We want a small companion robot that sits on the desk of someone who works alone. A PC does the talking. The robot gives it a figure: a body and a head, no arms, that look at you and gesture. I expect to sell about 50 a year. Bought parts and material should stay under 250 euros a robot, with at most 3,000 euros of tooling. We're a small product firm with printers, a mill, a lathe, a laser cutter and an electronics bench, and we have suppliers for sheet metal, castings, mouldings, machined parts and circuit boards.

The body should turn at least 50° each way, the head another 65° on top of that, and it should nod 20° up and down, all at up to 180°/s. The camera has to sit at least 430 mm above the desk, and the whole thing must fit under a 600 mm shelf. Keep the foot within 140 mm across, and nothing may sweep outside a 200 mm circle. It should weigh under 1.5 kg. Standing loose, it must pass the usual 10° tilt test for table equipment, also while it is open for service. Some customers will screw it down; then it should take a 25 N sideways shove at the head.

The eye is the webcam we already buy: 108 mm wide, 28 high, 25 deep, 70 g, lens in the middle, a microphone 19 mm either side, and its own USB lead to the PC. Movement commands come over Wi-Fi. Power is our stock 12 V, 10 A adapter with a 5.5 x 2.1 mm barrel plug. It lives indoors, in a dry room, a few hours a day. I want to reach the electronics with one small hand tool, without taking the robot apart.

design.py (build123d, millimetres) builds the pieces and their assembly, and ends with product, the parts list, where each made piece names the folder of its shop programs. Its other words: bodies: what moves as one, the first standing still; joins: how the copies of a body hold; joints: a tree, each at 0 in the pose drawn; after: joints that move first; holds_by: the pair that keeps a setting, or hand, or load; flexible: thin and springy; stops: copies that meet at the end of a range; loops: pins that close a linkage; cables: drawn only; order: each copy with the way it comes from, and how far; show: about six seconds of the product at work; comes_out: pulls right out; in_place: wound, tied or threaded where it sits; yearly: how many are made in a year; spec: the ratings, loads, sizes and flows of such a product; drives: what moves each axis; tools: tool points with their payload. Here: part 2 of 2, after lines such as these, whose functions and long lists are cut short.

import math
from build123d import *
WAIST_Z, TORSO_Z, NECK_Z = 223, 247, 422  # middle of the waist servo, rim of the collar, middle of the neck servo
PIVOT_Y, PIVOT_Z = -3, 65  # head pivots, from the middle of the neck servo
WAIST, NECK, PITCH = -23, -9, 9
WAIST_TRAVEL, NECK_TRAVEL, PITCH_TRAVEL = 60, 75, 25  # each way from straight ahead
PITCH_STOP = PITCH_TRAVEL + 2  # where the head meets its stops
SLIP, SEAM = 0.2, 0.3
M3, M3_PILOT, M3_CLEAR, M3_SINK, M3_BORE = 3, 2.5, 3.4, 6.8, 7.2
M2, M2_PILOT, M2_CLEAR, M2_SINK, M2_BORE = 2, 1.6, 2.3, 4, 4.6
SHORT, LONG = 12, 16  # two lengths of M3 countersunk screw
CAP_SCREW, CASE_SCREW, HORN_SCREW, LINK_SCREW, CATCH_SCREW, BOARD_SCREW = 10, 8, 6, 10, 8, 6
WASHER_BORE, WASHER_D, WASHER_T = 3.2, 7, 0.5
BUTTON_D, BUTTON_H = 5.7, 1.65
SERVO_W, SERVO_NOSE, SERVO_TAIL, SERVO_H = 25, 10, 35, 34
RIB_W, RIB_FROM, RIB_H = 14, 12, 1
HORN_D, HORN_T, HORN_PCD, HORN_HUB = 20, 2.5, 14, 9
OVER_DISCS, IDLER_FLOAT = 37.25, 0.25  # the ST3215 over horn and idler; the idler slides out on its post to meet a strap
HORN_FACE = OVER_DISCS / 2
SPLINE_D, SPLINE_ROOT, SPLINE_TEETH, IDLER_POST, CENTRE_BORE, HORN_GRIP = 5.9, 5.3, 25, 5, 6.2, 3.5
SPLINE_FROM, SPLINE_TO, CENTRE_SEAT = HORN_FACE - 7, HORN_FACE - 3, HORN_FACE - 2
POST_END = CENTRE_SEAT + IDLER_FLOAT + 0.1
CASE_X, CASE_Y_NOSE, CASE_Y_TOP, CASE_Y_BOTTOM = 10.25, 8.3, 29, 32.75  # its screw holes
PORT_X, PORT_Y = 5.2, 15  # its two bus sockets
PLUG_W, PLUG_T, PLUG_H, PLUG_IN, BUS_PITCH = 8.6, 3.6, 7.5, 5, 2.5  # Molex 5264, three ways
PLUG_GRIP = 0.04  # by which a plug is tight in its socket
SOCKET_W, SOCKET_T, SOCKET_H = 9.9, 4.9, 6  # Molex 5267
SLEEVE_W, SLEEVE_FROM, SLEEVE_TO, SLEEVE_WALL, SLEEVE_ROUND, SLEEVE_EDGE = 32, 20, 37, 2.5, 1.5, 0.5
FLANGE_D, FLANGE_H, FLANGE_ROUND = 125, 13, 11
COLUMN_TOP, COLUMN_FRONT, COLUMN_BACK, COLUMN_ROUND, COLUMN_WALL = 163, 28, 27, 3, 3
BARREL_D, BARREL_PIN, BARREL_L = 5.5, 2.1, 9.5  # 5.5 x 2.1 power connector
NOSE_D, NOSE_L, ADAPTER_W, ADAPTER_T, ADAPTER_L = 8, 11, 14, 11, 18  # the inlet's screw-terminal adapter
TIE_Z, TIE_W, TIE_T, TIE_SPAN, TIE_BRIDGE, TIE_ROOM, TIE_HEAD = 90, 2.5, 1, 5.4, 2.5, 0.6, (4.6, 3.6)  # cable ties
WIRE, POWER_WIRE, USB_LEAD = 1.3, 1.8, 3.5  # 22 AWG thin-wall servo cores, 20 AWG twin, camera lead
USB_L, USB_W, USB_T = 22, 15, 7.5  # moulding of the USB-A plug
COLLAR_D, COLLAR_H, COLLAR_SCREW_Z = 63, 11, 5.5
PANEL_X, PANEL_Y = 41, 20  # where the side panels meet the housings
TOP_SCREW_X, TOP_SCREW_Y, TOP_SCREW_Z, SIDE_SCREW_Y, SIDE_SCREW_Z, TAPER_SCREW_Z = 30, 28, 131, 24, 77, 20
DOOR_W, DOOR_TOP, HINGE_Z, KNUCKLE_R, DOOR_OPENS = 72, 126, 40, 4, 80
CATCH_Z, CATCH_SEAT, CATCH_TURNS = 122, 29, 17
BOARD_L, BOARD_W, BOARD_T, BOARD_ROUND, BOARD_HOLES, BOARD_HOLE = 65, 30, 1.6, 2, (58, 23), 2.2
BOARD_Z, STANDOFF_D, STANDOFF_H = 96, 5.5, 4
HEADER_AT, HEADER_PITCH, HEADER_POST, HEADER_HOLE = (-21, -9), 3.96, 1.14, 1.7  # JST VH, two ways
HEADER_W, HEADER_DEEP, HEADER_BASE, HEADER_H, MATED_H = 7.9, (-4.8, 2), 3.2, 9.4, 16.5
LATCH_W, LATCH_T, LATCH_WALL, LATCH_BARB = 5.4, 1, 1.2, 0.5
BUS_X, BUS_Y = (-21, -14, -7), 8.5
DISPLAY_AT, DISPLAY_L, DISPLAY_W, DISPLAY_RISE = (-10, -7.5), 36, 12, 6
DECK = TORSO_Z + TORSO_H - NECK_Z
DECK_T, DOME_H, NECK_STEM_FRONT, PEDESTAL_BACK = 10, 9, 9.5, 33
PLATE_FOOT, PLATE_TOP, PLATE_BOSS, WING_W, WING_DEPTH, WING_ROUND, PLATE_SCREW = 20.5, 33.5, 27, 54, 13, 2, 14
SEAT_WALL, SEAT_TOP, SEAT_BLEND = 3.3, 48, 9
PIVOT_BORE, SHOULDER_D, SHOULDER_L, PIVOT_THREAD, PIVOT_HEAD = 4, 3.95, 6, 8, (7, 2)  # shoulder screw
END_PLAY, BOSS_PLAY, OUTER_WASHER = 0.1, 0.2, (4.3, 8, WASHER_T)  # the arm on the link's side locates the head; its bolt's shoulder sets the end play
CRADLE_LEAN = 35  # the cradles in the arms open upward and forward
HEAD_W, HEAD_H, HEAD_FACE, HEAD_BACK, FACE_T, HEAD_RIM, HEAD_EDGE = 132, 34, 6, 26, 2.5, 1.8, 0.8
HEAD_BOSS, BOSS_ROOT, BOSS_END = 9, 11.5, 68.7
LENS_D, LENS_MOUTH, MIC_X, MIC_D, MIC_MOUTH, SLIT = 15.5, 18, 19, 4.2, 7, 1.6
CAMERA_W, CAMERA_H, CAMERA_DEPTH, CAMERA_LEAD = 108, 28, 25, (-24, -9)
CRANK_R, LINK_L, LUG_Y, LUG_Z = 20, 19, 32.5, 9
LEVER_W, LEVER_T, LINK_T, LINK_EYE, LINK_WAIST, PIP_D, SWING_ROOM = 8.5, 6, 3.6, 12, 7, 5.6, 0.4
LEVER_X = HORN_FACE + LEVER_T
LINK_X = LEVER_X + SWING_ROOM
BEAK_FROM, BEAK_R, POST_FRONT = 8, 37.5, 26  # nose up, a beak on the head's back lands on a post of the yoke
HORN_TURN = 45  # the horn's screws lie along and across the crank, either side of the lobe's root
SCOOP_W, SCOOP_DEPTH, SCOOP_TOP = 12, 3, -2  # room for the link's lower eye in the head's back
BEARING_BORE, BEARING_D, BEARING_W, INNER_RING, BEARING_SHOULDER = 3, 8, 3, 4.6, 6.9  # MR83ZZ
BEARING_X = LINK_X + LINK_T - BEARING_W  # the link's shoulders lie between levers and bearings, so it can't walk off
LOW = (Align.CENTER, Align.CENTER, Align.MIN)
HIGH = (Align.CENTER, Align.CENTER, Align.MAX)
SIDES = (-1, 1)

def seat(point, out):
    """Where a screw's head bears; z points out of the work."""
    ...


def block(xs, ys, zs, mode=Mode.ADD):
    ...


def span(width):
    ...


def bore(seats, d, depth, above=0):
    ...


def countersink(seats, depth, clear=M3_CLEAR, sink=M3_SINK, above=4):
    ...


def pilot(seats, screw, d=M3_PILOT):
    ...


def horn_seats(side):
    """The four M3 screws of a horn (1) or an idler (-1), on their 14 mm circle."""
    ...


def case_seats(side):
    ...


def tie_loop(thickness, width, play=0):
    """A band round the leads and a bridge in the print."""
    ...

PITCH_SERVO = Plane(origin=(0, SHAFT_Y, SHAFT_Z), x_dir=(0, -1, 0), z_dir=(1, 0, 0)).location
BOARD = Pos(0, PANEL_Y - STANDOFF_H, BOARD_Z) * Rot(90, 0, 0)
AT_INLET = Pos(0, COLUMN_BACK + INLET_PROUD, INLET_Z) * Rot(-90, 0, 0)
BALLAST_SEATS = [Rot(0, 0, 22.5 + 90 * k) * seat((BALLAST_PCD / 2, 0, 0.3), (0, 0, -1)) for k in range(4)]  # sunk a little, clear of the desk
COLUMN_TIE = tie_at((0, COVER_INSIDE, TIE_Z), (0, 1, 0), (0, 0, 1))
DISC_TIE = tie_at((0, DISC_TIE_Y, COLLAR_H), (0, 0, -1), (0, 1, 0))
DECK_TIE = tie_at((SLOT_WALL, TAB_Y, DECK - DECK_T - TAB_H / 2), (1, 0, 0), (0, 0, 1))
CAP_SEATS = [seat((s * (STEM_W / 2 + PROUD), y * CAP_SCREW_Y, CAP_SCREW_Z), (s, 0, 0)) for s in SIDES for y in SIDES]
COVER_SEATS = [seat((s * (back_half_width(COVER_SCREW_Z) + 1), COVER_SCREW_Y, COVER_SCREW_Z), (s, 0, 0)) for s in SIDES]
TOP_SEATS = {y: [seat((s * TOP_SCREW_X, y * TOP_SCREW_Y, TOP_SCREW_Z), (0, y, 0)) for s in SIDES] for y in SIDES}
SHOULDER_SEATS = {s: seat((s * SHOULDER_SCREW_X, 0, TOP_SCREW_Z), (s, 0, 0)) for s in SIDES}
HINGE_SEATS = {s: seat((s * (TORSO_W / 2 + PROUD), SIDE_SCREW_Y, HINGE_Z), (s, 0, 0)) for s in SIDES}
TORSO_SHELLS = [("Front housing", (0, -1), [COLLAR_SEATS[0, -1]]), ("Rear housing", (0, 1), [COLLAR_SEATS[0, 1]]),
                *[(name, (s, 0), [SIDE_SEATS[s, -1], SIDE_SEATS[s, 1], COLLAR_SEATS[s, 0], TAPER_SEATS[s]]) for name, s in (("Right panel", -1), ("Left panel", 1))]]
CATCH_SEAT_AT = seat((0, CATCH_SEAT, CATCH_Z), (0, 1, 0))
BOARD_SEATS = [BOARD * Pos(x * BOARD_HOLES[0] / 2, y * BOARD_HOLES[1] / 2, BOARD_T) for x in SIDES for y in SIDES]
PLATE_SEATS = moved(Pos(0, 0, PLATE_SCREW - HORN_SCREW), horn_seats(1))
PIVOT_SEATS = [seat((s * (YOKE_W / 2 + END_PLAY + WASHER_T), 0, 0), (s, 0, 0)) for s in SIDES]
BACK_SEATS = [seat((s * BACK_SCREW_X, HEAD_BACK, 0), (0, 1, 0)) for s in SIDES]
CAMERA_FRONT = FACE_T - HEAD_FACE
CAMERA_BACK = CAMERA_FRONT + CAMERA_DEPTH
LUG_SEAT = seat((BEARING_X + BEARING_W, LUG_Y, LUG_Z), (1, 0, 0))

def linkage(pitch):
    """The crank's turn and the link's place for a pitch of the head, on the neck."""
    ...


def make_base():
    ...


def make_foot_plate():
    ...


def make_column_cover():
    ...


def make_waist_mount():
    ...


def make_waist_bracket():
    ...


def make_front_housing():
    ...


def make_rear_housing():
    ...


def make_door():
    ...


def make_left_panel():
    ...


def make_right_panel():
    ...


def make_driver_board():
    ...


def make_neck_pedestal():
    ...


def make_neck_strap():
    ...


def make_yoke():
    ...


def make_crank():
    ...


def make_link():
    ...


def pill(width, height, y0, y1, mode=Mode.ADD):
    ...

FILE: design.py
def make_head_shell():
    front = lambda x: seat((x, -HEAD_FACE, 0), (0, -1, 0))
    with BuildPart() as part:
        pill(HEAD_W, HEAD_H, -HEAD_FACE, HEAD_BACK)
        chamfer(part.edges().group_by(Axis.Y)[0], 0.5)
        fillet(part.edges().group_by(Axis.Y)[-1], HEAD_EDGE)
        with Locations(*[seat((s * BOSS_END, 0, 0), (s, 0, 0)) for s in SIDES]):
            Cone(BOSS_ROOT / 2, HEAD_BOSS / 2, 5, align=HIGH)
        with Locations(*[s * Pos(0, 0, -SHOULDER_L - WASHER_T) for s in PIVOT_SEATS]):  # spigots that lie in the yoke's cradles
            Cylinder(WASHER_D / 2, SHOULDER_L, align=HIGH)
        chamfer(part.edges().group_by(Axis.X)[0] + part.edges().group_by(Axis.X)[-1], 0.3)
        pill(CAMERA_W + 2 * SLIP, CAMERA_H + 2 * SLIP, CAMERA_FRONT, HEAD_BACK, Mode.SUBTRACT)
        pill(HEAD_W - 2 * HEAD_RIM, HEAD_H - 2 * HEAD_RIM, CAMERA_BACK, HEAD_BACK, Mode.SUBTRACT)
        countersink([front(0)], FACE_T, LENS_D, LENS_MOUTH)
        countersink([front(s * MIC_X) for s in SIDES], FACE_T, MIC_D, MIC_MOUTH)
        block(span(2 * MIC_X), (-HEAD_FACE, CAMERA_FRONT), span(SLIT), Mode.SUBTRACT)
        pilot(PIVOT_SEATS, SHOULDER_L + PIVOT_THREAD)
        pilot(BACK_SEATS, SHORT)
    return part.part


def make_head_back():
    x, z = CAMERA_LEAD
    lane, top = HORN_FACE - SWING_ROOM, HEAD_H / 2 - HEAD_RIM - SLIP
    with BuildPart() as part:
        pill(HEAD_W - 2 * (HEAD_RIM + SLIP), 2 * top, CAMERA_BACK, HEAD_BACK)
        with BuildSketch(Plane.YZ.offset(BEAK_FROM)):  # lug for the link
            Polygon((HEAD_BACK, top), (HEAD_BACK, 2 * LUG_Z - top), (LUG_Y, LUG_Z - LEVER_W / 2), (LUG_Y, LUG_Z + LEVER_W / 2), align=None)
            with Locations((LUG_Y, LUG_Z)):
                Circle(LEVER_W / 2)
        extrude(amount=LEVER_X - BEAK_FROM)
        with BuildSketch(Plane.YZ.offset(BEAK_FROM)):  # the beak lies flat on the yoke's post when the head is at its upper stop
            Circle(BEAK_R)
            with Locations((HEAD_BACK, LUG_Z)):
                Rectangle(BEAK_R, HEAD_H, align=(Align.MIN, Align.MAX), mode=Mode.INTERSECT)
            with Locations(Rot(0, 0, PITCH_STOP) * Pos(0, SEAT_TOP - PIVOT_Z)):
                Rectangle(2 * BEAK_R, 2 * BEAK_R, align=Align.MIN, mode=Mode.INTERSECT)
        extrude(amount=lane - BEAK_FROM)
        with Locations(seat((LEVER_X, LUG_Y, LUG_Z), (1, 0, 0))):
            Cylinder(PIP_D / 2, BEARING_X - LEVER_X, align=LOW)
        pilot([LUG_SEAT], LINK_SCREW)
        block((lane, lane + SCOOP_W), (HEAD_BACK - SCOOP_DEPTH, HEAD_BACK), (-top, SCOOP_TOP), Mode.SUBTRACT)
        countersink(BACK_SEATS, HEAD_BACK - CAMERA_BACK)
        with BuildSketch(Plane.XZ):  # notch for the camera's lead
            with Locations((x, -HEAD_H / 2)):
                SlotOverall(2 * (HEAD_H / 2 + z) + 8, 6, rotation=90)
        extrude(amount=-HEAD_BACK, mode=Mode.SUBTRACT)
    return part.part


# ---- Bought parts
def make_servo_case():
    half = SERVO_H / 2
    with BuildPart() as part:
        block(span(SERVO_W), (-SERVO_NOSE, SERVO_TAIL), span(SERVO_H))
        fillet(part.edges().filter_by(Axis.Z).group_by(Axis.Y)[0], 4)
        fillet(part.edges().filter_by(Axis.Z).group_by(Axis.Y)[-1], 1)
        block(span(RIB_W), (RIB_FROM, SERVO_TAIL), (half, half + RIB_H))
        for side in SIDES:
            bore([seat((0, 0, side * half), (0, 0, side))], HORN_D + 1, half - HORN_FACE + HORN_T + 0.5)
            bore([seat((0, 0, side * half), (0, 0, side))], HORN_HUB + 1, half - SPLINE_FROM + 0.5)
            bore([s * Pos(0, 0, -SLEEVE_WALL) for s in case_seats(side)], M2_PILOT, 6)
            bore([seat((s * CASE_X, CASE_Y_NOSE, side * half), (0, 0, side)) for s in SIDES], M2_PILOT, 6)
        bore([Pos(0, 0, half)], SPLINE_D + 0.06, half)
        with Locations((0, 0, -POST_END)):
            Cylinder(IDLER_POST / 2, POST_END - SPLINE_FROM + 1, align=LOW)
        bore([seat((0, 0, -POST_END), (0, 0, -1))], M3, HORN_SCREW + 2)
        with Locations(*[(s * PORT_X, PORT_Y, -half) for s in SIDES]):
            keyed(PLUG_W, PLUG_T, PLUG_IN, Mode.SUBTRACT)
    return part.part


def spline(mode):
    with BuildSketch(Plane.XY.offset(SPLINE_FROM)) as teeth:
        Polygon(*[Vector((SPLINE_ROOT if k % 2 else SPLINE_D) / 2, 0).rotate(Axis.Z, k * 180 / SPLINE_TEETH) for k in range(2 * SPLINE_TEETH)], align=None)
    extrude(teeth.sketch, amount=SPLINE_TO - SPLINE_FROM, mode=mode)


def make_servo_output():
    with BuildPart() as part:
        Cylinder(SPLINE_D / 2, SPLINE_FROM, align=LOW)
        spline(Mode.ADD)
        bore([Pos(0, 0, SPLINE_TO)], M3, HORN_SCREW + 1)
    return part.part


def disc():
    with BuildPart() as part:
        with Locations((0, 0, HORN_FACE)):
            Cylinder(HORN_D / 2, HORN_T, align=HIGH)
            Cylinder(HORN_HUB / 2, HORN_FACE - SPLINE_FROM, align=HIGH)
        bore([Pos(0, 0, HORN_FACE)], CENTRE_BORE, HORN_FACE - CENTRE_SEAT)
        bore([Pos(0, 0, HORN_FACE)], M3 + SLIP, HORN_FACE)
        bore(horn_seats(1), M3, HORN_GRIP + HORN_T)
    return part.part


def make_horn():
    with BuildPart() as part:
        add(disc())
        spline(Mode.SUBTRACT)
    return part.part


def make_idler():
    with BuildPart() as part:
        add(disc())
        bore([Pos(0, 0, HORN_FACE)], IDLER_POST + 0.06, HORN_FACE)
    return part.part


def hex_socket(across, depth, top):
    with BuildSketch(Plane.XY.offset(top), mode=Mode.PRIVATE) as key:
        RegularPolygon(across / 2, 6, major_radius=False)
    extrude(Plane.XY.offset(top) * key.sketch_local, amount=-depth, mode=Mode.SUBTRACT)


def make_countersunk_screw(d, length, head):
    with BuildPart() as part:
        with BuildSketch(Plane.XZ):
            Polygon((0, 0), (0, -length), (d / 2 - 0.3, -length), (d / 2, 0.3 - length), (d / 2, (d - head) / 2), (head / 2, 0), align=None)
        revolve(axis=Axis.Z)
        hex_socket(2 if d == M3 else 1.3, d * 0.4, 0)
    return part.part


def make_button_screw(d, length, head=BUTTON_D, height=BUTTON_H):
    with BuildPart() as part:
        with BuildSketch(Plane.XZ):
            with BuildLine():
                Polyline((head / 5, height), (0, height), (0, -length), (d / 2 - 0.3, -length), (d / 2, 0.3 - length), (d / 2, 0), (head / 2, 0), (head / 2, 0.25))
                RadiusArc((head / 2, 0.25), (head / 5, height), -head / 2)
            make_face()
        revolve(axis=Axis.Z)
        hex_socket(2 if d == M3 else 1.3, height * 0.65, height)
    return part.part


def make_pivot_bolt():
    with BuildPart() as part:
        add(make_button_screw(M3, SHOULDER_L + PIVOT_THREAD, *PIVOT_HEAD))
        Cylinder(SHOULDER_D / 2, SHOULDER_L, align=HIGH)
    return part.part


def make_ring(inside, outside, width):
    with BuildPart() as part:
        Cylinder(outside / 2, width, align=LOW)
        Cylinder(inside / 2, width, align=LOW, mode=Mode.SUBTRACT)
    return part.part


def make_outer_ring():
    with BuildPart() as part:
        add(make_ring(INNER_RING + 0.05, BEARING_D, BEARING_W))
        bore([Pos(0, 0, BEARING_W), Rot(180, 0, 0)], BEARING_SHOULDER, 0.25)
    return part.part


def make_webcam():
    front = lambda x: seat((x, CAMERA_FRONT, 0), (0, -1, 0))
    with BuildPart() as part:
        pill(CAMERA_W, CAMERA_H, CAMERA_FRONT, CAMERA_BACK)
        fillet(part.edges().group_by(Axis.Y)[-1], 3)
        chamfer(part.edges().group_by(Axis.Y)[0], 0.8)
        with Locations(front(0)):
            Cone(4, LENS_D / 2 - 1, 2, align=HIGH, mode=Mode.SUBTRACT)
        bore([front(0)], 5, 3)
        bore([front(s * MIC_X) for s in SIDES], 1.5, 2)
    return part.part


def keyed(width, depth, height, mode):
    """The body of a bus plug, with the rib that lets it in one way only."""
    Box(width, depth, height, align=LOW, mode=mode)
    Box(1.2, depth / 2 + 0.3, height, align=(Align.CENTER, Align.MIN, Align.MIN), mode=mode)


def make_bus_plug():
    with BuildPart() as part:
        keyed(PLUG_W + PLUG_GRIP, PLUG_T + PLUG_GRIP, PLUG_H, Mode.ADD)
    return part.part


def make_bus_socket():
    with BuildPart() as part:
        Box(SOCKET_W, SOCKET_T, SOCKET_H, align=LOW)
        with Locations((0, 0, SOCKET_H - PLUG_IN)):
            keyed(PLUG_W, PLUG_T, PLUG_IN, Mode.SUBTRACT)
    return part.part


def make_power_inlet():
    """A barrel socket with two screw terminals; its mouth is at z = 0."""
    with BuildPart() as part:
        Cylinder(NOSE_D / 2, NOSE_L, align=HIGH)
        with Locations((0, 0, -NOSE_L)):
            Box(ADAPTER_W, ADAPTER_T, ADAPTER_L, align=HIGH)
        bore([seat((s * 2.5, 0, -NOSE_L - ADAPTER_L), (0, 0, -1)) for s in SIDES], 2.8, 4)
        bore([seat((s * 2.5, ADAPTER_T / 2, 3 - NOSE_L - ADAPTER_L), (0, 1, 0)) for s in SIDES], 3.4, 1.5)
        bore([Pos(0, 0, 0)], BARREL_D + SLIP, BARREL_L)
        with Locations((0, 0, -1)):
            Cylinder(BARREL_PIN / 2, BARREL_L, align=HIGH)
    return part.part


def header_posts(width, height, mode):
    with GridLocations(HEADER_PITCH, 0, 2, 1):
        Box(width, width, height, align=LOW, mode=mode)


def make_power_header():
    front, ramp = HEADER_DEEP[1], HEADER_DEEP[1] + LATCH_WALL
    with BuildPart() as part:
        block(span(HEADER_W), HEADER_DEEP, (0, HEADER_BASE))
        header_posts(HEADER_POST, HEADER_H, Mode.ADD)
        with BuildSketch(Plane.YZ):  # the wall that keys the plug, with a ramp for its latch
            Polygon((front, 0), (ramp, 0), (ramp, HEADER_H - 2), (ramp + LATCH_BARB, HEADER_H - 2), (ramp, HEADER_H), (front, HEADER_H), align=None)
        extrude(amount=LATCH_W / 2, both=True)
    return part.part


def make_power_plug():
    front, ramp = HEADER_DEEP[1] - 0.1, HEADER_DEEP[1] + LATCH_WALL
    arm, hook = ramp + LATCH_BARB + 0.05, HEADER_H - 2.05
    with BuildPart() as part:
        block(span(HEADER_W), (HEADER_DEEP[0], front), (HEADER_BASE, MATED_H))
        header_posts(HEADER_POST + 0.1, HEADER_H + 1, Mode.SUBTRACT)
        with BuildSketch(Plane.YZ):  # latch
            Polygon((front, MATED_H), (front, MATED_H - LATCH_T), (arm, MATED_H - LATCH_T), (arm, hook), (ramp + 0.05, hook), (arm, hook - 2), (arm + LATCH_T, hook - 2), (arm + LATCH_T, MATED_H), align=None)
        extrude(amount=LATCH_W / 2, both=True)
    return part.part


def make_cable_tie():
    with BuildPart() as part:
        add(tie_loop(TIE_T, TIE_W, 0.05))
        with Locations((0, -USB_LEAD - TIE_T / 2, 0)):
            Box(TIE_HEAD[0], TIE_HEAD[1], TIE_HEAD[0], align=(Align.CENTER, Align.MAX, Align.CENTER))
    return part.part


def make_usb_plug():
    with BuildPart() as part:
        block((0, USB_L), span(USB_W), span(USB_T))
        fillet(part.edges().filter_by(Axis.X), 2)
        block((USB_L, USB_L + 12), span(12), span(4.5))  # USB-A
        block((USB_L + 3, USB_L + 12), span(11.4), (0, 1.95), Mode.SUBTRACT)
    return part.part


def make_display():
    with BuildPart() as part:
        Box(2.5, 10, DISPLAY_RISE, align=LOW)
        block((-1.5, DISPLAY_L - 1.5), span(DISPLAY_W), (DISPLAY_RISE, DISPLAY_RISE + 1.2))
        block((3, DISPLAY_L - 3), span(DISPLAY_W - 0.5), (DISPLAY_RISE + 1.2, DISPLAY_RISE + 2.7))
    return part.part


# ---- The pose
CRANK_TURN, LINK_ON_NECK = linkage(PITCH)
AT_WAIST = Pos(0, 0, WAIST_Z)
WAIST_HORN = AT_WAIST * Rot(0, 0, WAIST)
AT_TORSO = Rot(0, 0, WAIST) * Pos(0, 0, TORSO_Z)
AT_PEDESTAL = Rot(0, 0, WAIST) * Pos(0, 0, NECK_Z)
AT_NECK = AT_PEDESTAL * Rot(0, 0, NECK)
AT_PITCH = AT_NECK * PITCH_SERVO
AT_CRANK = AT_PITCH * Rot(0, 0, CRANK_TURN)
PITCH_HORN = AT_CRANK * Rot(0, 0, HORN_TURN)
AT_LINK = AT_NECK * LINK_ON_NECK
AT_HEAD = AT_NECK * Pos(0, PIVOT_Y, PIVOT_Z) * Rot(PITCH, 0, 0)
AT_BOARD = AT_TORSO * BOARD * Pos(0, 0, BOARD_T)
CASES, HORNS, FLIP = [AT_WAIST, AT_PEDESTAL, AT_PITCH], [WAIST_HORN, AT_NECK, PITCH_HORN], Rot(0, 180, 0)
SERVO_PLUGS = [at * Pos(-side * PORT_X, PORT_Y, PLUG_IN - SERVO_H / 2) * FLIP for at, side in zip(CASES, (1, 1, -1))]
SOCKETS = [AT_BOARD * Pos(x, BUS_Y, 0) * Rot(0, 0, 90) for x in BUS_X]
BOARD_PLUGS = [at * Pos(0, 0, SOCKET_H - PLUG_IN) for at in SOCKETS]
AT_HEADER = AT_BOARD * Pos(*HEADER_AT, 0)
TIES = [COLUMN_TIE, AT_TORSO * DISC_TIE, AT_PEDESTAL * DECK_TIE]
USB_END = Pos(112, -14, USB_T / 2) * Rot(0, 0, -43)
EYES = [AT_LINK, AT_LINK * Pos(0, LINK_L, 0)]

if __name__ == "__main__":
    case, output, horn, idler = make_servo_case(), make_servo_output(), make_horn(), make_idler()
    cap_screw, short_screw, long_screw = (make_countersunk_screw(M3, length, 6.7) for length in (CAP_SCREW, SHORT, LONG))
    case_screw, horn_screw, link_screw = make_countersunk_screw(M2, CASE_SCREW, 3.9), make_button_screw(M3, HORN_SCREW), make_button_screw(M3, LINK_SCREW)
    pivot_bolt, inner_washer, outer_washer = make_pivot_bolt(), make_ring(WASHER_BORE, WASHER_D, WASHER_T), make_ring(*OUTER_WASHER)
    board_screw, catch_screw, heel_screw = (make_button_screw(M2, length, 3.8, 1.4) for length in (BOARD_SCREW, CATCH_SCREW, CASE_SCREW))
    plate_screw = make_button_screw(M3, PLATE_SCREW)
    inner_ring, outer_ring = make_ring(BEARING_BORE, INNER_RING, BEARING_W), make_outer_ring()
    bus_plug, bus_socket, cable_tie = make_bus_plug(), make_bus_socket(), make_cable_tie()
    assembly = Compound(children=[
        Location() * make_base(),  # Base-1
        Location() * make_foot_plate(),  # Foot plate-1
        Location() * make_column_cover(),  # Column cover-1
        AT_WAIST * make_waist_mount(),  # Waist mount-1
        WAIST_HORN * make_waist_bracket(),  # Waist bracket-1
        AT_TORSO * make_front_housing(),  # Front housing-1
        AT_TORSO * make_rear_housing(),  # Rear housing-1
        AT_TORSO * make_left_panel(),  # Left panel-1
        AT_TORSO * make_right_panel(),  # Right panel-1
        AT_TORSO * make_door(),  # Door-1
        AT_TORSO * BOARD * make_driver_board(),  # Driver board-1
        AT_PEDESTAL * make_neck_pedestal(),  # Neck pedestal-1
        AT_NECK * make_neck_strap(),  # Neck strap-1
        AT_NECK * make_yoke(),  # Yoke-1
        AT_CRANK * make_crank(),  # Crank-1
        AT_LINK * make_link(),  # Link-1
        AT_HEAD * make_head_shell(),  # Head shell-1
        AT_HEAD * make_head_back(),  # Head back-1
        AT_HEAD * make_webcam(),  # Webcam-1
        *[at * case for at in CASES],  # Servo case
        *[at * output for at in HORNS],  # Servo output
        *[at * horn for at in HORNS],  # Horn
        *[at * FLIP * Pos(0, 0, IDLER_FLOAT) * idler for at in (WAIST_HORN, AT_NECK, AT_PITCH)],  # Idler
        *[at * Pos(0, 0, CENTRE_SEAT) * horn_screw for at in HORNS],  # Centre screw
        *[at * FLIP * Pos(0, 0, POST_END) * horn_screw for at in CASES],  # Centre screw
        *[at * s * horn_screw for at, side in ((WAIST_HORN, 1), (WAIST_HORN, -1), (AT_NECK, -1), (PITCH_HORN, 1)) for s in horn_seats(side)],  # Horn screw
        *[AT_NECK * s * plate_screw for s in PLATE_SEATS],  # Yoke screw
        *[at * s * case_screw for at in (AT_WAIST, AT_PEDESTAL) for s in case_seats(1) + case_seats(-1)],  # Case screw
        *[AT_PITCH * s * heel_screw for s in case_seats(1) + case_seats(-1)],  # Heel screw
        *[s * cap_screw for s in CAP_SEATS],  # Cap screw
        *[AT_TORSO * s * cap_screw for s in SHOULDER_SEATS.values()],  # Cap screw
        *[s * cap_screw for s in BALLAST_SEATS],  # Cap screw
        *[s * short_screw for s in COVER_SEATS],  # Housing screw
        *[AT_TORSO * s * short_screw for _, _, seats in TORSO_SHELLS for s in seats],  # Housing screw
        *[AT_HEAD * s * short_screw for s in BACK_SEATS],  # Housing screw
        *[AT_TORSO * s * long_screw for s in (*TOP_SEATS[-1], *TOP_SEATS[1], *HINGE_SEATS.values())],  # Long screw
        *[AT_TORSO * s * board_screw for s in BOARD_SEATS],  # Board screw
        AT_TORSO * CATCH_SEAT_AT * catch_screw,  # Door screw-1
        *[AT_HEAD * s * pivot_bolt for s in PIVOT_SEATS],  # Pivot bolt
        *[AT_HEAD * s * Pos(0, 0, -SHOULDER_L - WASHER_T) * inner_washer for s in PIVOT_SEATS],  # Pivot washer
        *[AT_HEAD * s * Pos(0, 0, -WASHER_T) * outer_washer for s in PIVOT_SEATS],  # Outer washer
        *[at * inner_ring for at in EYES],  # Bearing inner ring
        *[at * outer_ring for at in EYES],  # Bearing outer ring
        *[at * Pos(0, 0, BEARING_W) * link_screw for at in EYES],  # Link screw
        *[at * bus_plug for at in SERVO_PLUGS + BOARD_PLUGS],  # Bus plug
        *[at * bus_socket for at in SOCKETS],  # Bus socket
        AT_HEADER * make_power_header(),  # Power header-1
        AT_BOARD * Pos(*DISPLAY_AT, 0) * make_display(),  # Display-1
        AT_HEADER * make_power_plug(),  # Power plug-1
        AT_INLET * make_power_inlet(),  # Power inlet-1
        *[at * cable_tie for at in TIES],  # Cable tie
        USB_END * make_usb_plug(),  # USB plug-1
    ])


# ---- The product
X, Y, Z = Vector(1, 0, 0), Vector(0, 1, 0), Vector(0, 0, 1)
DESK = Location()


def point(at, *where):
    return [round(v, 3) for v in (at * Pos(*where)).position]


def way(at, direction):
    return [round(v, 5) for v in ((at * Pos(direction)).position - at.position).normalized()]


def copies(name, *numbers):
    return [f"{name}-{n}" for n in numbers]

def put(names, at, direction, travel):
    return {"put": [names] if isinstance(names, str) else names, "from": way(at, direction), "travel": travel}


def drive_in(name, first, at, seats, travel=20):
    return [put(f"{name}-{first + k}", at * s, Z, travel) for k, s in enumerate(seats)]


def servo_steps(n):
    at = CASES[n - 1]
    return [{"put": [f"Servo case-{n}", f"Servo output-{n}"]}, put(f"Horn-{n}", at, Z, 10), put(f"Centre screw-{n}", at, Z, 12),
            put(f"Idler-{n}", at, -Z, 10), put(f"Centre screw-{n + 3}", at, -Z, 12), put(f"Bus plug-{n}", at, -Z, 10)]


def yaw_steps(n, mount, bracket):
    at, horn, first = CASES[n - 1], HORNS[n - 1], 4 * n - 3
    return [{"put": [mount]}, {"group": f"servo {n}", "steps": servo_steps(n)}, put(f"@servo {n}", at, -Y, 70),
            *drive_in("Case screw", first, at, case_seats(1) + case_seats(-1), 10), put(bracket, horn, -Y, 100),
            *drive_in("Horn screw", first + 4, horn, horn_seats(-1), 45)]


def shell_steps():
    """Each housing slides onto the disc's keys, each panel onto its pegs, and each is screwed before the next comes."""
    steps, first = [], 3
    for name, way_in, seats in TORSO_SHELLS:
        steps += [put(f"{name}-1", AT_TORSO, Vector(way_in), 40), *drive_in("Housing screw", first, AT_TORSO, seats)]
        first += len(seats)
    return steps


def pivot_steps(n):
    at = AT_HEAD * PIVOT_SEATS[n - 1]
    return [{"group": f"pivot {n}", "steps": [{"put": [f"Pivot bolt-{n}"]}, put(f"Outer washer-{n}", at, -Z, 20)]}, put(f"@pivot {n}", at, Z, 20)]


def printed(folder):
    return {"folder": folder, "material": "PETG", "finish": "#f1efe4 plastic"}


def forming_screw(kind, d, length, grams, head=0):
    """A steel screw that cuts its own thread in the print."""
    return {"bought": f"{kind} thread-forming screw M{d}x{length}, hexagon socket", "material": "steel", "finish": "steel", "grams": grams,
            "threads": [{"male": True, "d": d, "pitch": -0.5 if d == M3 else -0.4, "from": [0, 0, -head], "to": [0, 0, -length]}]}


def tapped(where, depth):
    return {"male": False, "d": M3, "pitch": 0.5, "from": point(where, 0, 0, 0), "to": point(where, 0, 0, -depth)}


def cable(d, finish, stations, offset=0):
    """Stations: body, frame, place, heading, and the step from one core of the lead to the next."""
    return {"d": d, "finish": finish, "through": [[body, point(at, Vector(place) + Vector(step) * offset), way(at, Vector(heading))] for body, at, place, heading, step in stations]}


LEAD_BEND = 5.8
PLUG_END = PLUG_IN - PLUG_H - SERVO_H / 2
BOARD_PLUG_Y = PANEL_Y - STANDOFF_H - BOARD_T - SOCKET_H + PLUG_IN - PLUG_H
NONE = (0, 0, 0)


def under_servo(body, at):
    return [(body, at, (-PORT_X, PORT_Y, PLUG_END), -Z, X * BUS_PITCH),
            (body, at, (-PORT_X - LEAD_BEND, PORT_Y, PLUG_END - LEAD_BEND), -X, X * BUS_PITCH - Y * (WIRE + SLIP))]


def to_board(x, y):
    """Black ends on pin 1 (ground, lowest), red on pin 2, white on pin 3 (data)."""
    return [("door", AT_TORSO, (x, y, BOARD_Z - 10), Z, Y * WIRE), ("door", AT_TORSO, (x, BOARD_PLUG_Y, BOARD_Z + BUS_Y), Y, Z * -BUS_PITCH)]


WAIST_LEAD = [*under_servo("base", AT_WAIST), ("torso", AT_TORSO, (-31, 3, -28), (0, -0.3, 1), (WIRE, 0, 0)),
              ("torso", AT_TORSO, (-21.5, -10, -1), (0.15, -0.1, 1), (1.2, 0.55, 0)), ("torso", AT_TORSO, (-20.5, -9.5, 14), Z, (1.2, 0.55, 0)),
              ("torso", AT_TORSO, (-2, -14, 34), (1, 0, 0.3), Y * WIRE), ("torso", AT_TORSO, (32, -14, 56), Z, Y * WIRE),
              ("torso", AT_TORSO, (13, -12, 73), -X, Y * WIRE), *to_board(BUS_X[2], -9)]
NECK_LEAD = [*under_servo("torso", AT_PEDESTAL), ("torso", AT_PEDESTAL, (-21.5, 7, -28.7), (-0.35, -0.9, -0.4), (1.2, -0.6, 0)),
             ("torso", AT_PEDESTAL, (-33, -6.6, DECK - 1), (-0.25, -0.2, -1), X * WIRE),
             ("torso", AT_PEDESTAL, (-33.5, -7, DECK - DECK_T - 4), -Z, X * WIRE), ("torso", AT_TORSO, (-35, -13, 72), -Z, X * WIRE),
             ("torso", AT_TORSO, (-25, -15, 56), X, (0, 0.9, 1)), *to_board(BUS_X[1], -12)]
IN_TIE = (USB_LEAD - TIE_SPAN) / 2, (TIE_SPAN - POWER_WIRE) / 2  # the camera's lead lies on one side of each tie, the thin cores on the other
PITCH_LEAD = [("neck", AT_PITCH, (PORT_X, PORT_Y, PLUG_END), -Z, X * BUS_PITCH), ("neck", AT_NECK, (-34, 55, 40), (-0.4, 0.8, -1), (-0.7, -1.1, 0)),
              ("torso", AT_PEDESTAL, (-37, 61, 2), (0, -0.35, -1), (-0.9, -0.9, 0.3)), ("torso", AT_PEDESTAL, (-35, 27, -25), (0.15, -1, -0.6), (-1.2, -0.5, 0)),
              ("torso", AT_PEDESTAL, (-29, 8, DECK), (0.5, -0.5, -1), (-1.3, 0, 0)), ("torso", AT_PEDESTAL * DECK_TIE, (-1.4, -USB_LEAD / 2, 0), -Z, (-0.6, -1.15, 0)),
              ("torso", AT_TORSO, (-35, 6, 98), (-0.2, 0, -1), (-0.9, -1, 0)), ("torso", AT_TORSO, (-37, 3, 64), -Z, (1, -1, 0)),
              ("torso", AT_TORSO, (-31, -6, 51), (0.7, -0.7, 0), (0.6, 0.6, 1.1)), ("door", AT_TORSO, (-28, -10, 84), Z, Y * WIRE),
              ("door", AT_TORSO, (BUS_X[0], BOARD_PLUG_Y, BOARD_Z + BUS_Y), Y, Z * -BUS_PITCH)]
POWER_PAIR = [("base", AT_INLET, (0, 0, -NOSE_L - ADAPTER_L), -Z, X * 5), ("base", DESK, (1, -8, 38), Z, (1.4, 1.4, 0)),
              ("base", COLUMN_TIE, (IN_TIE[1], -POWER_WIRE, 0), Z, Y * POWER_WIRE), ("base", DESK, (1.5, 3, 137), (0, 0.15, 1), (1.7, 0.9, 0)),
              ("base", DESK, (0, COLUMN_BACK - 7, 155.4), (0, 1, 0.05), X * POWER_WIRE), ("base", DESK, (1, 52, 185), (0.1, 0.45, 1), X * POWER_WIRE),
              ("torso", AT_TORSO, (2, 58, -10), (0, -0.3, 1), X * POWER_WIRE), ("torso", AT_TORSO, (3, 30, COLLAR_H + 4), (0, -1, -0.1), (1.5, 0, -1)),
              ("torso", AT_TORSO * DISC_TIE, (IN_TIE[1], -POWER_WIRE, 0), -Z, Y * POWER_WIRE), ("torso", AT_TORSO, (8, -2, 26), (0.4, -0.2, 1), (1.2, -1.4, -0.7)),
              ("torso", AT_TORSO, (24, -3, 55), Z, X * POWER_WIRE), ("torso", AT_TORSO, (0, -3, 67), (-1, -0.2, 0.2), Z * POWER_WIRE),
              ("door", AT_HEADER, (0, -8, MATED_H + 7), (0, 1, 0), X * POWER_WIRE), ("door", AT_HEADER, (0, 0, MATED_H), -Z, X * HEADER_PITCH)]
CAMERA_CABLE = [("head", AT_HEAD, (CAMERA_LEAD[0], CAMERA_BACK, CAMERA_LEAD[1]), (0, 1, -0.4), NONE), ("neck", AT_NECK, (-29, 36, 40), (-0.35, 0.4, -1), NONE),
                ("torso", AT_PEDESTAL, (-31, 51, 4), (0, -0.15, -1), NONE), ("torso", AT_PEDESTAL, (-28, 22, -21), (0.15, -1, -0.55), NONE),
                ("torso", AT_PEDESTAL, (-25, 3.5, DECK), (0.15, -0.35, -1), NONE), ("torso", AT_PEDESTAL * DECK_TIE, (-IN_TIE[0], -USB_LEAD / 2, 0), -Z, NONE),
                ("torso", AT_TORSO, (-30, 0.5, 98), -Z, NONE), ("torso", AT_TORSO, (-28, 3, 64), (0.3, 0, -1), NONE), ("torso", AT_TORSO, (-7, -5, 27), (0.45, 0, -1), NONE),
                ("torso", AT_TORSO * DISC_TIE, (IN_TIE[0], -USB_LEAD / 2, 0), Z, NONE), ("torso", AT_TORSO, (-2.5, 32, COLLAR_H + 3.5), Y, NONE), ("torso", AT_TORSO, (-4, 62, -10), (0, 0.3, -1), NONE),
                ("base", DESK, (1, 57, 183), (-0.1, -0.45, -1), NONE), ("base", DESK, (0, COLUMN_BACK - 5, 152), -Y, NONE), ("base", DESK, (-3.5, 3.5, 134), (0, -0.1, -1), NONE),
                ("base", COLUMN_TIE, (IN_TIE[0], -USB_LEAD / 2, 0), -Z, NONE), ("base", DESK, (-7, -3, 55), (0, -0.7, -1), NONE), ("base", DESK, (-3, -20, 29), (0.2, 0, -1), NONE),
                ("base", DESK, (0, -5, FLANGE_H + 1.9), Y, NONE), ("base", DESK, (0, COLUMN_BACK - 7, FLANGE_H + 1.9), Y, NONE),
                ("base", DESK, (3, 50, FLANGE_H + 1.9), (0.3, 1, 0), NONE), ("base", DESK, (30, 68, 2), (1, -0.2, 0), NONE), ("base", DESK, (73, 25, 1.8), (0.7, -0.75, 0), NONE),
                ("base", USB_END, NONE, X, NONE)]
CRADLE_WAY = Vector(0, 0, 1).rotate(Axis.X, CRADLE_LEAN)
HEAD_SHIFT = X * -(BEARING_X - LINK_X + 0.05)  # takes the lug's pip past the link, while the washers are still out

SERVO = "high-speed serial bus servo ST3215-HS, 12 V, 20 kg cm, 106 rpm, 12-bit magnetic encoder"
BEARING = "ball bearing MR83ZZ 3x8x3"
STALL, RATED, SPEED = 1.96, 0.65, 636  # of the servo: N m, N m (taken as a third of stall), degrees a second
PITCH_LIMIT = 0.2  # N m, to which the pitch servo is set
LEAST_RATIO, MOST_RATIO = 1.13, 2.1  # crank angle over head angle, from stop to stop
CASE_GRAMS, OUTPUT_GRAMS = 60, 3.2

product = {
    "name": "Desktop companion robot",
    "yearly": 50,
    "pieces": {
        **{name: printed(name.lower().replace(" ", "_")) for name in (
            "Base", "Column cover", "Waist mount", "Waist bracket", "Front housing", "Rear housing", "Left panel", "Right panel", "Door",
            "Neck pedestal", "Neck strap", "Yoke", "Crank", "Link", "Head shell", "Head back")},
        "Foot plate": {"folder": "foot_plate", "material": "steel", "finish": "blackened steel"},
        "Driver board": {"folder": "driver_board", "material": "FR4", "finish": "green plastic"},
        "Servo case": {"bought": SERVO, "material": "PA6-GF30", "finish": "black plastic", "grams": CASE_GRAMS, "threads": [tapped(FLIP * Pos(0, 0, POST_END), HORN_SCREW + 2)]},
        "Servo output": {"bought": SERVO, "material": "steel", "finish": "steel", "grams": OUTPUT_GRAMS, "threads": [tapped(Pos(0, 0, SPLINE_TO), HORN_SCREW + 1)]},
        "Horn": {"bought": "servo horn, 25-tooth spline, 4 x M3 on 14", "material": "aluminium", "finish": "aluminium", "grams": 2.2, "threads": [tapped(s * Pos(0, 0, -HORN_GRIP), HORN_T) for s in horn_seats(1)]},
        "Idler": {"bought": "servo idler disc, 4 x M3 on 14", "material": "aluminium", "finish": "aluminium", "grams": 2.2, "threads": [tapped(s * Pos(0, 0, -HORN_GRIP), HORN_T) for s in horn_seats(1)]},
        "Webcam": {"bought": "USB webcam, 12 MP, 1080p 60 fps, autofocus, two microphones, 5 V 0.25 A", "material": "ABS", "finish": "black plastic", "grams": 70},
        # the machine screws in horns and splines are bought with a nylon locking patch; thread-forming screws lock in the plastic
        "Centre screw": {"bought": f"ISO7380 M3x{HORN_SCREW}"},
        "Horn screw": {"bought": f"ISO7380 M3x{HORN_SCREW}"},
        "Yoke screw": {"bought": f"ISO7380 M3x{PLATE_SCREW}"},
        "Case screw": forming_screw("countersunk", M2, CASE_SCREW, 0.2, 1),
        "Heel screw": forming_screw("button head", M2, CASE_SCREW, 0.25),
        "Cap screw": forming_screw("countersunk", M3, CAP_SCREW, 0.6, 1.85),
        "Housing screw": forming_screw("countersunk", M3, SHORT, 0.7, 1.85),
        "Long screw": forming_screw("countersunk", M3, LONG, 0.9, 1.85),
        "Board screw": forming_screw("button head", M2, BOARD_SCREW, 0.2),
        "Door screw": forming_screw("button head", M2, CATCH_SCREW, 0.25),
        "Pivot bolt": {**forming_screw("button head", M3, SHOULDER_L + PIVOT_THREAD, 1.4, SHOULDER_L), "bought": f"button head shoulder screw {PIVOT_BORE} e9 x {SHOULDER_L}, M3 x {PIVOT_THREAD}, hexagon socket"},
        "Link screw": forming_screw("button head", M3, LINK_SCREW, 0.7),
        "Pivot washer": {"bought": "ISO7089 M3"},
        "Outer washer": {"bought": "small washer ISO 7092 for M4, 4.3 x 8 x 0.5", "material": "steel", "finish": "blackened steel", "grams": 0.15},
        "Bearing inner ring": {"bought": BEARING, "material": "steel", "finish": "steel", "grams": 0.2},
        "Bearing outer ring": {"bought": BEARING, "material": "steel", "finish": "steel", "grams": 0.5},
        "Bus plug": {"bought": "keyed crimp plug Molex 5264, 3 ways, 3 A", "material": "PA6", "finish": "white plastic", "grams": 0.3},
        "Bus socket": {"bought": "keyed board header Molex 5267, 3 ways, 3 A", "material": "PA6", "finish": "white plastic", "grams": 0.4},
        "Power header": {"bought": "keyed board header JST B2P-VH, 2 ways, 10 A", "material": "PA6", "finish": "white plastic", "grams": 0.6},
        "Display": {"bought": "OLED module 0.91 inch, I2C, 3.3 V 20 mA, on its pin header", "material": "FR4", "finish": "#101828 plastic", "grams": 3},
        "Power plug": {"bought": "keyed crimp plug with latch JST VHR-2N, 2 ways, 10 A", "material": "PA6", "finish": "white plastic", "grams": 0.9},
        "Power inlet": {"bought": "barrel socket 5.5 x 2.1 with screw terminals, 12 V 10 A", "material": "PVC", "finish": "black plastic", "grams": 6},
        "Cable tie": {"bought": "cable tie 2.5 x 100, cut off at its head", "material": "PA6", "finish": "black plastic", "grams": 0.1, "flexible": True},
        "USB plug": {"bought": "USB-A plug, moulded on the webcam's lead", "material": "PVC", "finish": "black plastic", "grams": 5},
    },
    "bodies": {
        "base": ["Base-1"],
        "torso": ["Waist bracket-1", "Front housing-1", "Rear housing-1", "Left panel-1", "Right panel-1", "Neck pedestal-1", "Servo output-1", "Horn-1", "Idler-1", "Servo case-2", "Bus plug-2", *copies("Cable tie", 2, 3),
                  *copies("Centre screw", 1, 5), *copies("Horn screw", *range(1, 9)), *copies("Case screw", *range(5, 9)), *copies("Cap screw", 5, 6),
                  *copies("Housing screw", *range(3, 13)), *copies("Long screw", *range(1, 7))],
        "door": ["Door-1", "Driver board-1", "Power header-1", "Display-1", "Power plug-1", *copies("Board screw", 1, 2, 3, 4), *copies("Bus socket", 1, 2, 3), *copies("Bus plug", 4, 5, 6)],
        "door screw": ["Door screw-1"],
        "neck": ["Neck strap-1", "Yoke-1", "Servo output-2", "Horn-2", "Idler-2", "Servo case-3", "Idler-3", "Bus plug-3", *copies("Centre screw", 2, 6),
                 *copies("Horn screw", 9, 10, 11, 12), *copies("Heel screw", 1, 2, 3, 4), *copies("Yoke screw", 1, 2, 3, 4)],
        "head": ["Head shell-1", "Head back-1", "Webcam-1", "Bearing inner ring-2", "Link screw-2", *copies("Housing screw", 13, 14), *copies("Pivot bolt", 1, 2), *copies("Pivot washer", 1, 2), *copies("Outer washer", 1, 2)],
        "crank": ["Crank-1", "Servo output-3", "Horn-3", "Centre screw-3", "Bearing inner ring-1", "Link screw-1", *copies("Horn screw", 13, 14, 15, 16)],
        "link": ["Link-1", *copies("Bearing outer ring", 1, 2)],
    },
    "joins": [
        *[[f"Bearing outer ring-{n}", "Link-1", "press"] for n in (1, 2)],
        *[[f"Bus plug-{n}", f"Servo case-{n}", "press"] for n in (1, 2, 3)],
        *[[f"Bus plug-{n + 3}", f"Bus socket-{n}", "press"] for n in (1, 2, 3)],
        *[[name, "Driver board-1", "solder"] for name in ("Power header-1", "Display-1", *copies("Bus socket", 1, 2, 3))],
        ["Power plug-1", "Power header-1", "snap"],
        *[[f"Cable tie-{n}", anchor, "tie"] for n, anchor in enumerate(("Column cover-1", "Waist bracket-1", "Neck pedestal-1"), 1)],
    ],
    "joints": [
        {"name": "waist", "type": "hinge", "on": "base", "moves": "torso", "at": point(AT_WAIST, 0, 0, HORN_FACE), "axis": [0, 0, 1], "range": [-WAIST_TRAVEL - WAIST, WAIST_TRAVEL - WAIST]},
        {"name": "neck", "type": "hinge", "on": "torso", "moves": "neck", "at": point(AT_NECK, 0, 0, HORN_FACE), "axis": [0, 0, 1], "range": [-NECK_TRAVEL - NECK, NECK_TRAVEL - NECK]},
        {"name": "pitch", "type": "hinge", "on": "neck", "moves": "head", "at": point(AT_HEAD, 0, 0, 0), "axis": way(AT_NECK, X), "range": [-PITCH_STOP - PITCH, PITCH_STOP - PITCH]},
        {"name": "crank", "type": "hinge", "on": "neck", "moves": "crank", "at": point(AT_PITCH, 0, 0, SPLINE_FROM), "axis": way(AT_NECK, X)},
        {"name": "link", "type": "hinge", "on": "crank", "moves": "link", "at": point(EYES[0], 0, 0, BEARING_W / 2), "axis": way(AT_NECK, X)},
        {"name": "door screw", "type": "screw", "on": "torso", "moves": "door screw", "at": point(AT_TORSO * CATCH_SEAT_AT, 0, 0, 0), "axis": way(AT_TORSO, Y), "pitch": 0.4, "range": [0, 360 * CATCH_TURNS], "comes_out": True},
        {"name": "door", "type": "hinge", "on": "torso", "moves": "door", "at": point(AT_TORSO, 0, SIDE_SCREW_Y, HINGE_Z), "axis": way(AT_TORSO, -X), "range": [0, DOOR_OPENS],
         "after": {"door screw": 360 * CATCH_TURNS}, "holds_by": "hand"},
    ],
    "loops": [{"between": ["link", "head"], "at": point(EYES[1], 0, 0, BEARING_W / 2), "axis": way(AT_NECK, X)}],
    "stops": [{"joint": "pitch", "at": -PITCH_STOP - PITCH, "between": ["Head back-1", "Yoke-1"]}, {"joint": "pitch", "at": PITCH_STOP - PITCH, "between": ["Crank-1", "Yoke-1"]}],
    # Peak is the servo's stall torque. The yoke is sized for it with no margin to spare, and the joints are open to fingers, so in use each servo's torque limit is set to the rated value.
    # The pitch servo's limit is lower still, because the head can close on a finger; its rated torque here follows from that limit.
    # The pitch servo works through crank and link, whose ratio changes along the travel; the least torque and speed are given
    "drives": [
        {"joint": "waist", "by": ["Servo case-1", "Servo output-1"], "rated": RATED, "peak": STALL, "speed": SPEED, "brake": False},
        {"joint": "neck", "by": ["Servo case-2", "Servo output-2"], "rated": RATED, "peak": STALL, "speed": SPEED, "brake": False},
        {"joint": "pitch", "by": ["Servo case-3", "Servo output-3"], "rated": round(PITCH_LIMIT * LEAST_RATIO, 2), "peak": round(STALL * LEAST_RATIO, 1), "speed": round(SPEED / MOST_RATIO), "brake": False},
    ],
    "tools": [{"on": "Webcam-1", "at": point(AT_HEAD, 0, CAMERA_FRONT, 0), "payload_kg": 0}],  # it carries nothing but its own camera
    # 12 V: outside adapter, limited to 10 A -> Power inlet -> red and black 20 AWG pair, good for 11 A -> Power plug -> Power header J1 -> MOSFET that blocks a reversed supply.
    # Behind it each servo's 3 A socket has a resettable fuse that trips at 3 A, and the converter a 1 A fuse; three stalled servos take 7.2 A.
    # 3.3 V, 0.4 A: step-down converter on the Driver board, for its ESP32, bus buffers, indicator and Display.
    # Waist, neck and pitch servos: each has its driver and encoder inside, and a white, red and black lead (data, 12 V, ground; 2.4 A) to J4, J3 and J2.
    # 5 V, 0.25 A: from the PC through the black USB lead to the Webcam and its microphones.
    # There is no brake, fan or stop button: the supply's plug cuts the drives, and without new commands the servos hold their place.
    # The leads are tied in the column, on the waist's disc and under the deck. Their loops outside are long enough for the joints' whole travel; those inside pay out for the door.
    "cables": [
        *[cable(WIRE, colour, lead, k) for lead in (WAIST_LEAD, NECK_LEAD, PITCH_LEAD) for k, colour in ((-1, "white plastic"), (0, "red plastic"), (1, "black plastic"))],
        cable(POWER_WIRE, "red plastic", POWER_PAIR, 0.5), cable(POWER_WIRE, "black plastic", POWER_PAIR, -0.5),
        cable(USB_LEAD, "black rubber", CAMERA_CABLE),
    ],
    "order": [
        {"put": ["Base-1"]},
        put("Foot plate-1", DESK, -Z, 30), *drive_in("Cap screw", 7, DESK, BALLAST_SEATS),
        {"group": "waist", "steps": [*yaw_steps(1, "Waist mount-1", "Waist bracket-1"), *drive_in("Horn screw", 1, WAIST_HORN, horn_seats(1)), {"put": ["Cable tie-2"], "in_place": "tied"}]},
        put("@waist", DESK, Z, 30), *drive_in("Cap screw", 1, DESK, CAP_SEATS), *shell_steps(),
        {"group": "neck", "steps": [
            *yaw_steps(2, "Neck pedestal-1", "Neck strap-1"),
            put("Yoke-1", AT_NECK, Z, 20), *drive_in("Yoke screw", 1, AT_NECK, PLATE_SEATS),
            {"group": "link", "steps": [{"put": ["Link-1"]}, *[put([f"Bearing outer ring-{n}", f"Bearing inner ring-{n}"], AT_NECK, X, 8) for n in (1, 2)]]},
            {"group": "servo 3", "steps": [*servo_steps(3), put("Crank-1", AT_NECK, X, 15), *drive_in("Horn screw", 13, PITCH_HORN, horn_seats(1)),
                                           put("@link", AT_NECK, X, 10), put("Link screw-1", AT_NECK, X, 15)]},
            put("@servo 3", AT_NECK, Z, 50), *drive_in("Heel screw", 1, AT_PITCH, case_seats(1) + case_seats(-1), 10),
            {"group": "head", "steps": [{"put": ["Head shell-1"]}, put("Webcam-1", AT_HEAD, Y, 35), put("Head back-1", AT_HEAD, Y, 15), *drive_in("Housing screw", 13, AT_HEAD, BACK_SEATS)]},
            # the head is laid in the cradles, the inner washers drop in beside it, and the bolts come with the outer ones on
            {"put": ["@head"], "path": [point(AT_NECK * Pos(0, 0, -NECK_Z), move) for move in (HEAD_SHIFT, CRADLE_WAY * 60)]},
            put(copies("Pivot washer", 1, 2), AT_NECK, CRADLE_WAY, 20), *pivot_steps(1), *pivot_steps(2), put("Link screw-2", AT_NECK, X, 15),
            {"put": ["Cable tie-3"], "in_place": "tied"}]},
        put("@neck", DESK, Z, 40), *drive_in("Long screw", 1, AT_TORSO, TOP_SEATS[-1] + TOP_SEATS[1]), *drive_in("Cap screw", 5, AT_TORSO, SHOULDER_SEATS.values()),
        {"group": "board", "steps": [{"put": ["Driver board-1"]}, put(["Power header-1", "Display-1", *copies("Bus socket", 1, 2, 3)], AT_BOARD, Z, 15)]},
        # the leads come out of the open torso to the board before the door is hung
        {"group": "door", "steps": [{"put": ["Door-1"]}, put("@board", AT_BOARD, Z, 15), *drive_in("Board screw", 1, AT_TORSO, BOARD_SEATS),
                                    put(copies("Bus plug", 4, 5, 6), AT_BOARD, Z, 15), put("Power plug-1", AT_BOARD, Z, 15)]},
        put("@door", AT_TORSO, Y, 40), *drive_in("Long screw", 5, AT_TORSO, HINGE_SEATS.values()), put("Door screw-1", AT_TORSO, Y, 15),
        # the column is closed last, once the power pair and the camera's lead lie in it
        {"group": "cover", "steps": [{"put": ["Column cover-1"]}, put("Power inlet-1", DESK, -Y, 20), {"put": ["Cable tie-1"], "in_place": "tied"}]},
        put("@cover", DESK, Y, 70), *drive_in("Housing screw", 1, DESK, COVER_SEATS),
        put("USB plug-1", DESK, Z, 20),
    ],
    "show": [
        {"move": {"pitch": -22, "neck": 30, "waist": 20}, "seconds": 0.9},
        {"move": {"waist": 58, "neck": 55, "pitch": -12}, "seconds": 1},
        {"move": {"waist": -20, "neck": -40, "pitch": -18}, "seconds": 1.8},
        {"move": {"pitch": 12}, "seconds": 0.4}, {"move": {"pitch": -28}, "seconds": 0.5}, {"move": {"pitch": 8}, "seconds": 0.5},
        {"move": {"waist": 0, "neck": 0, "pitch": 0}, "seconds": 1},
    ],
    "spec": {"grams": 1340, "volts": 12, "watts": 120, "loads": [{"joint": "crank", "newton_metres": STALL}]},  # the watts are the supply's rating; the load is the pitch servo's stall
}
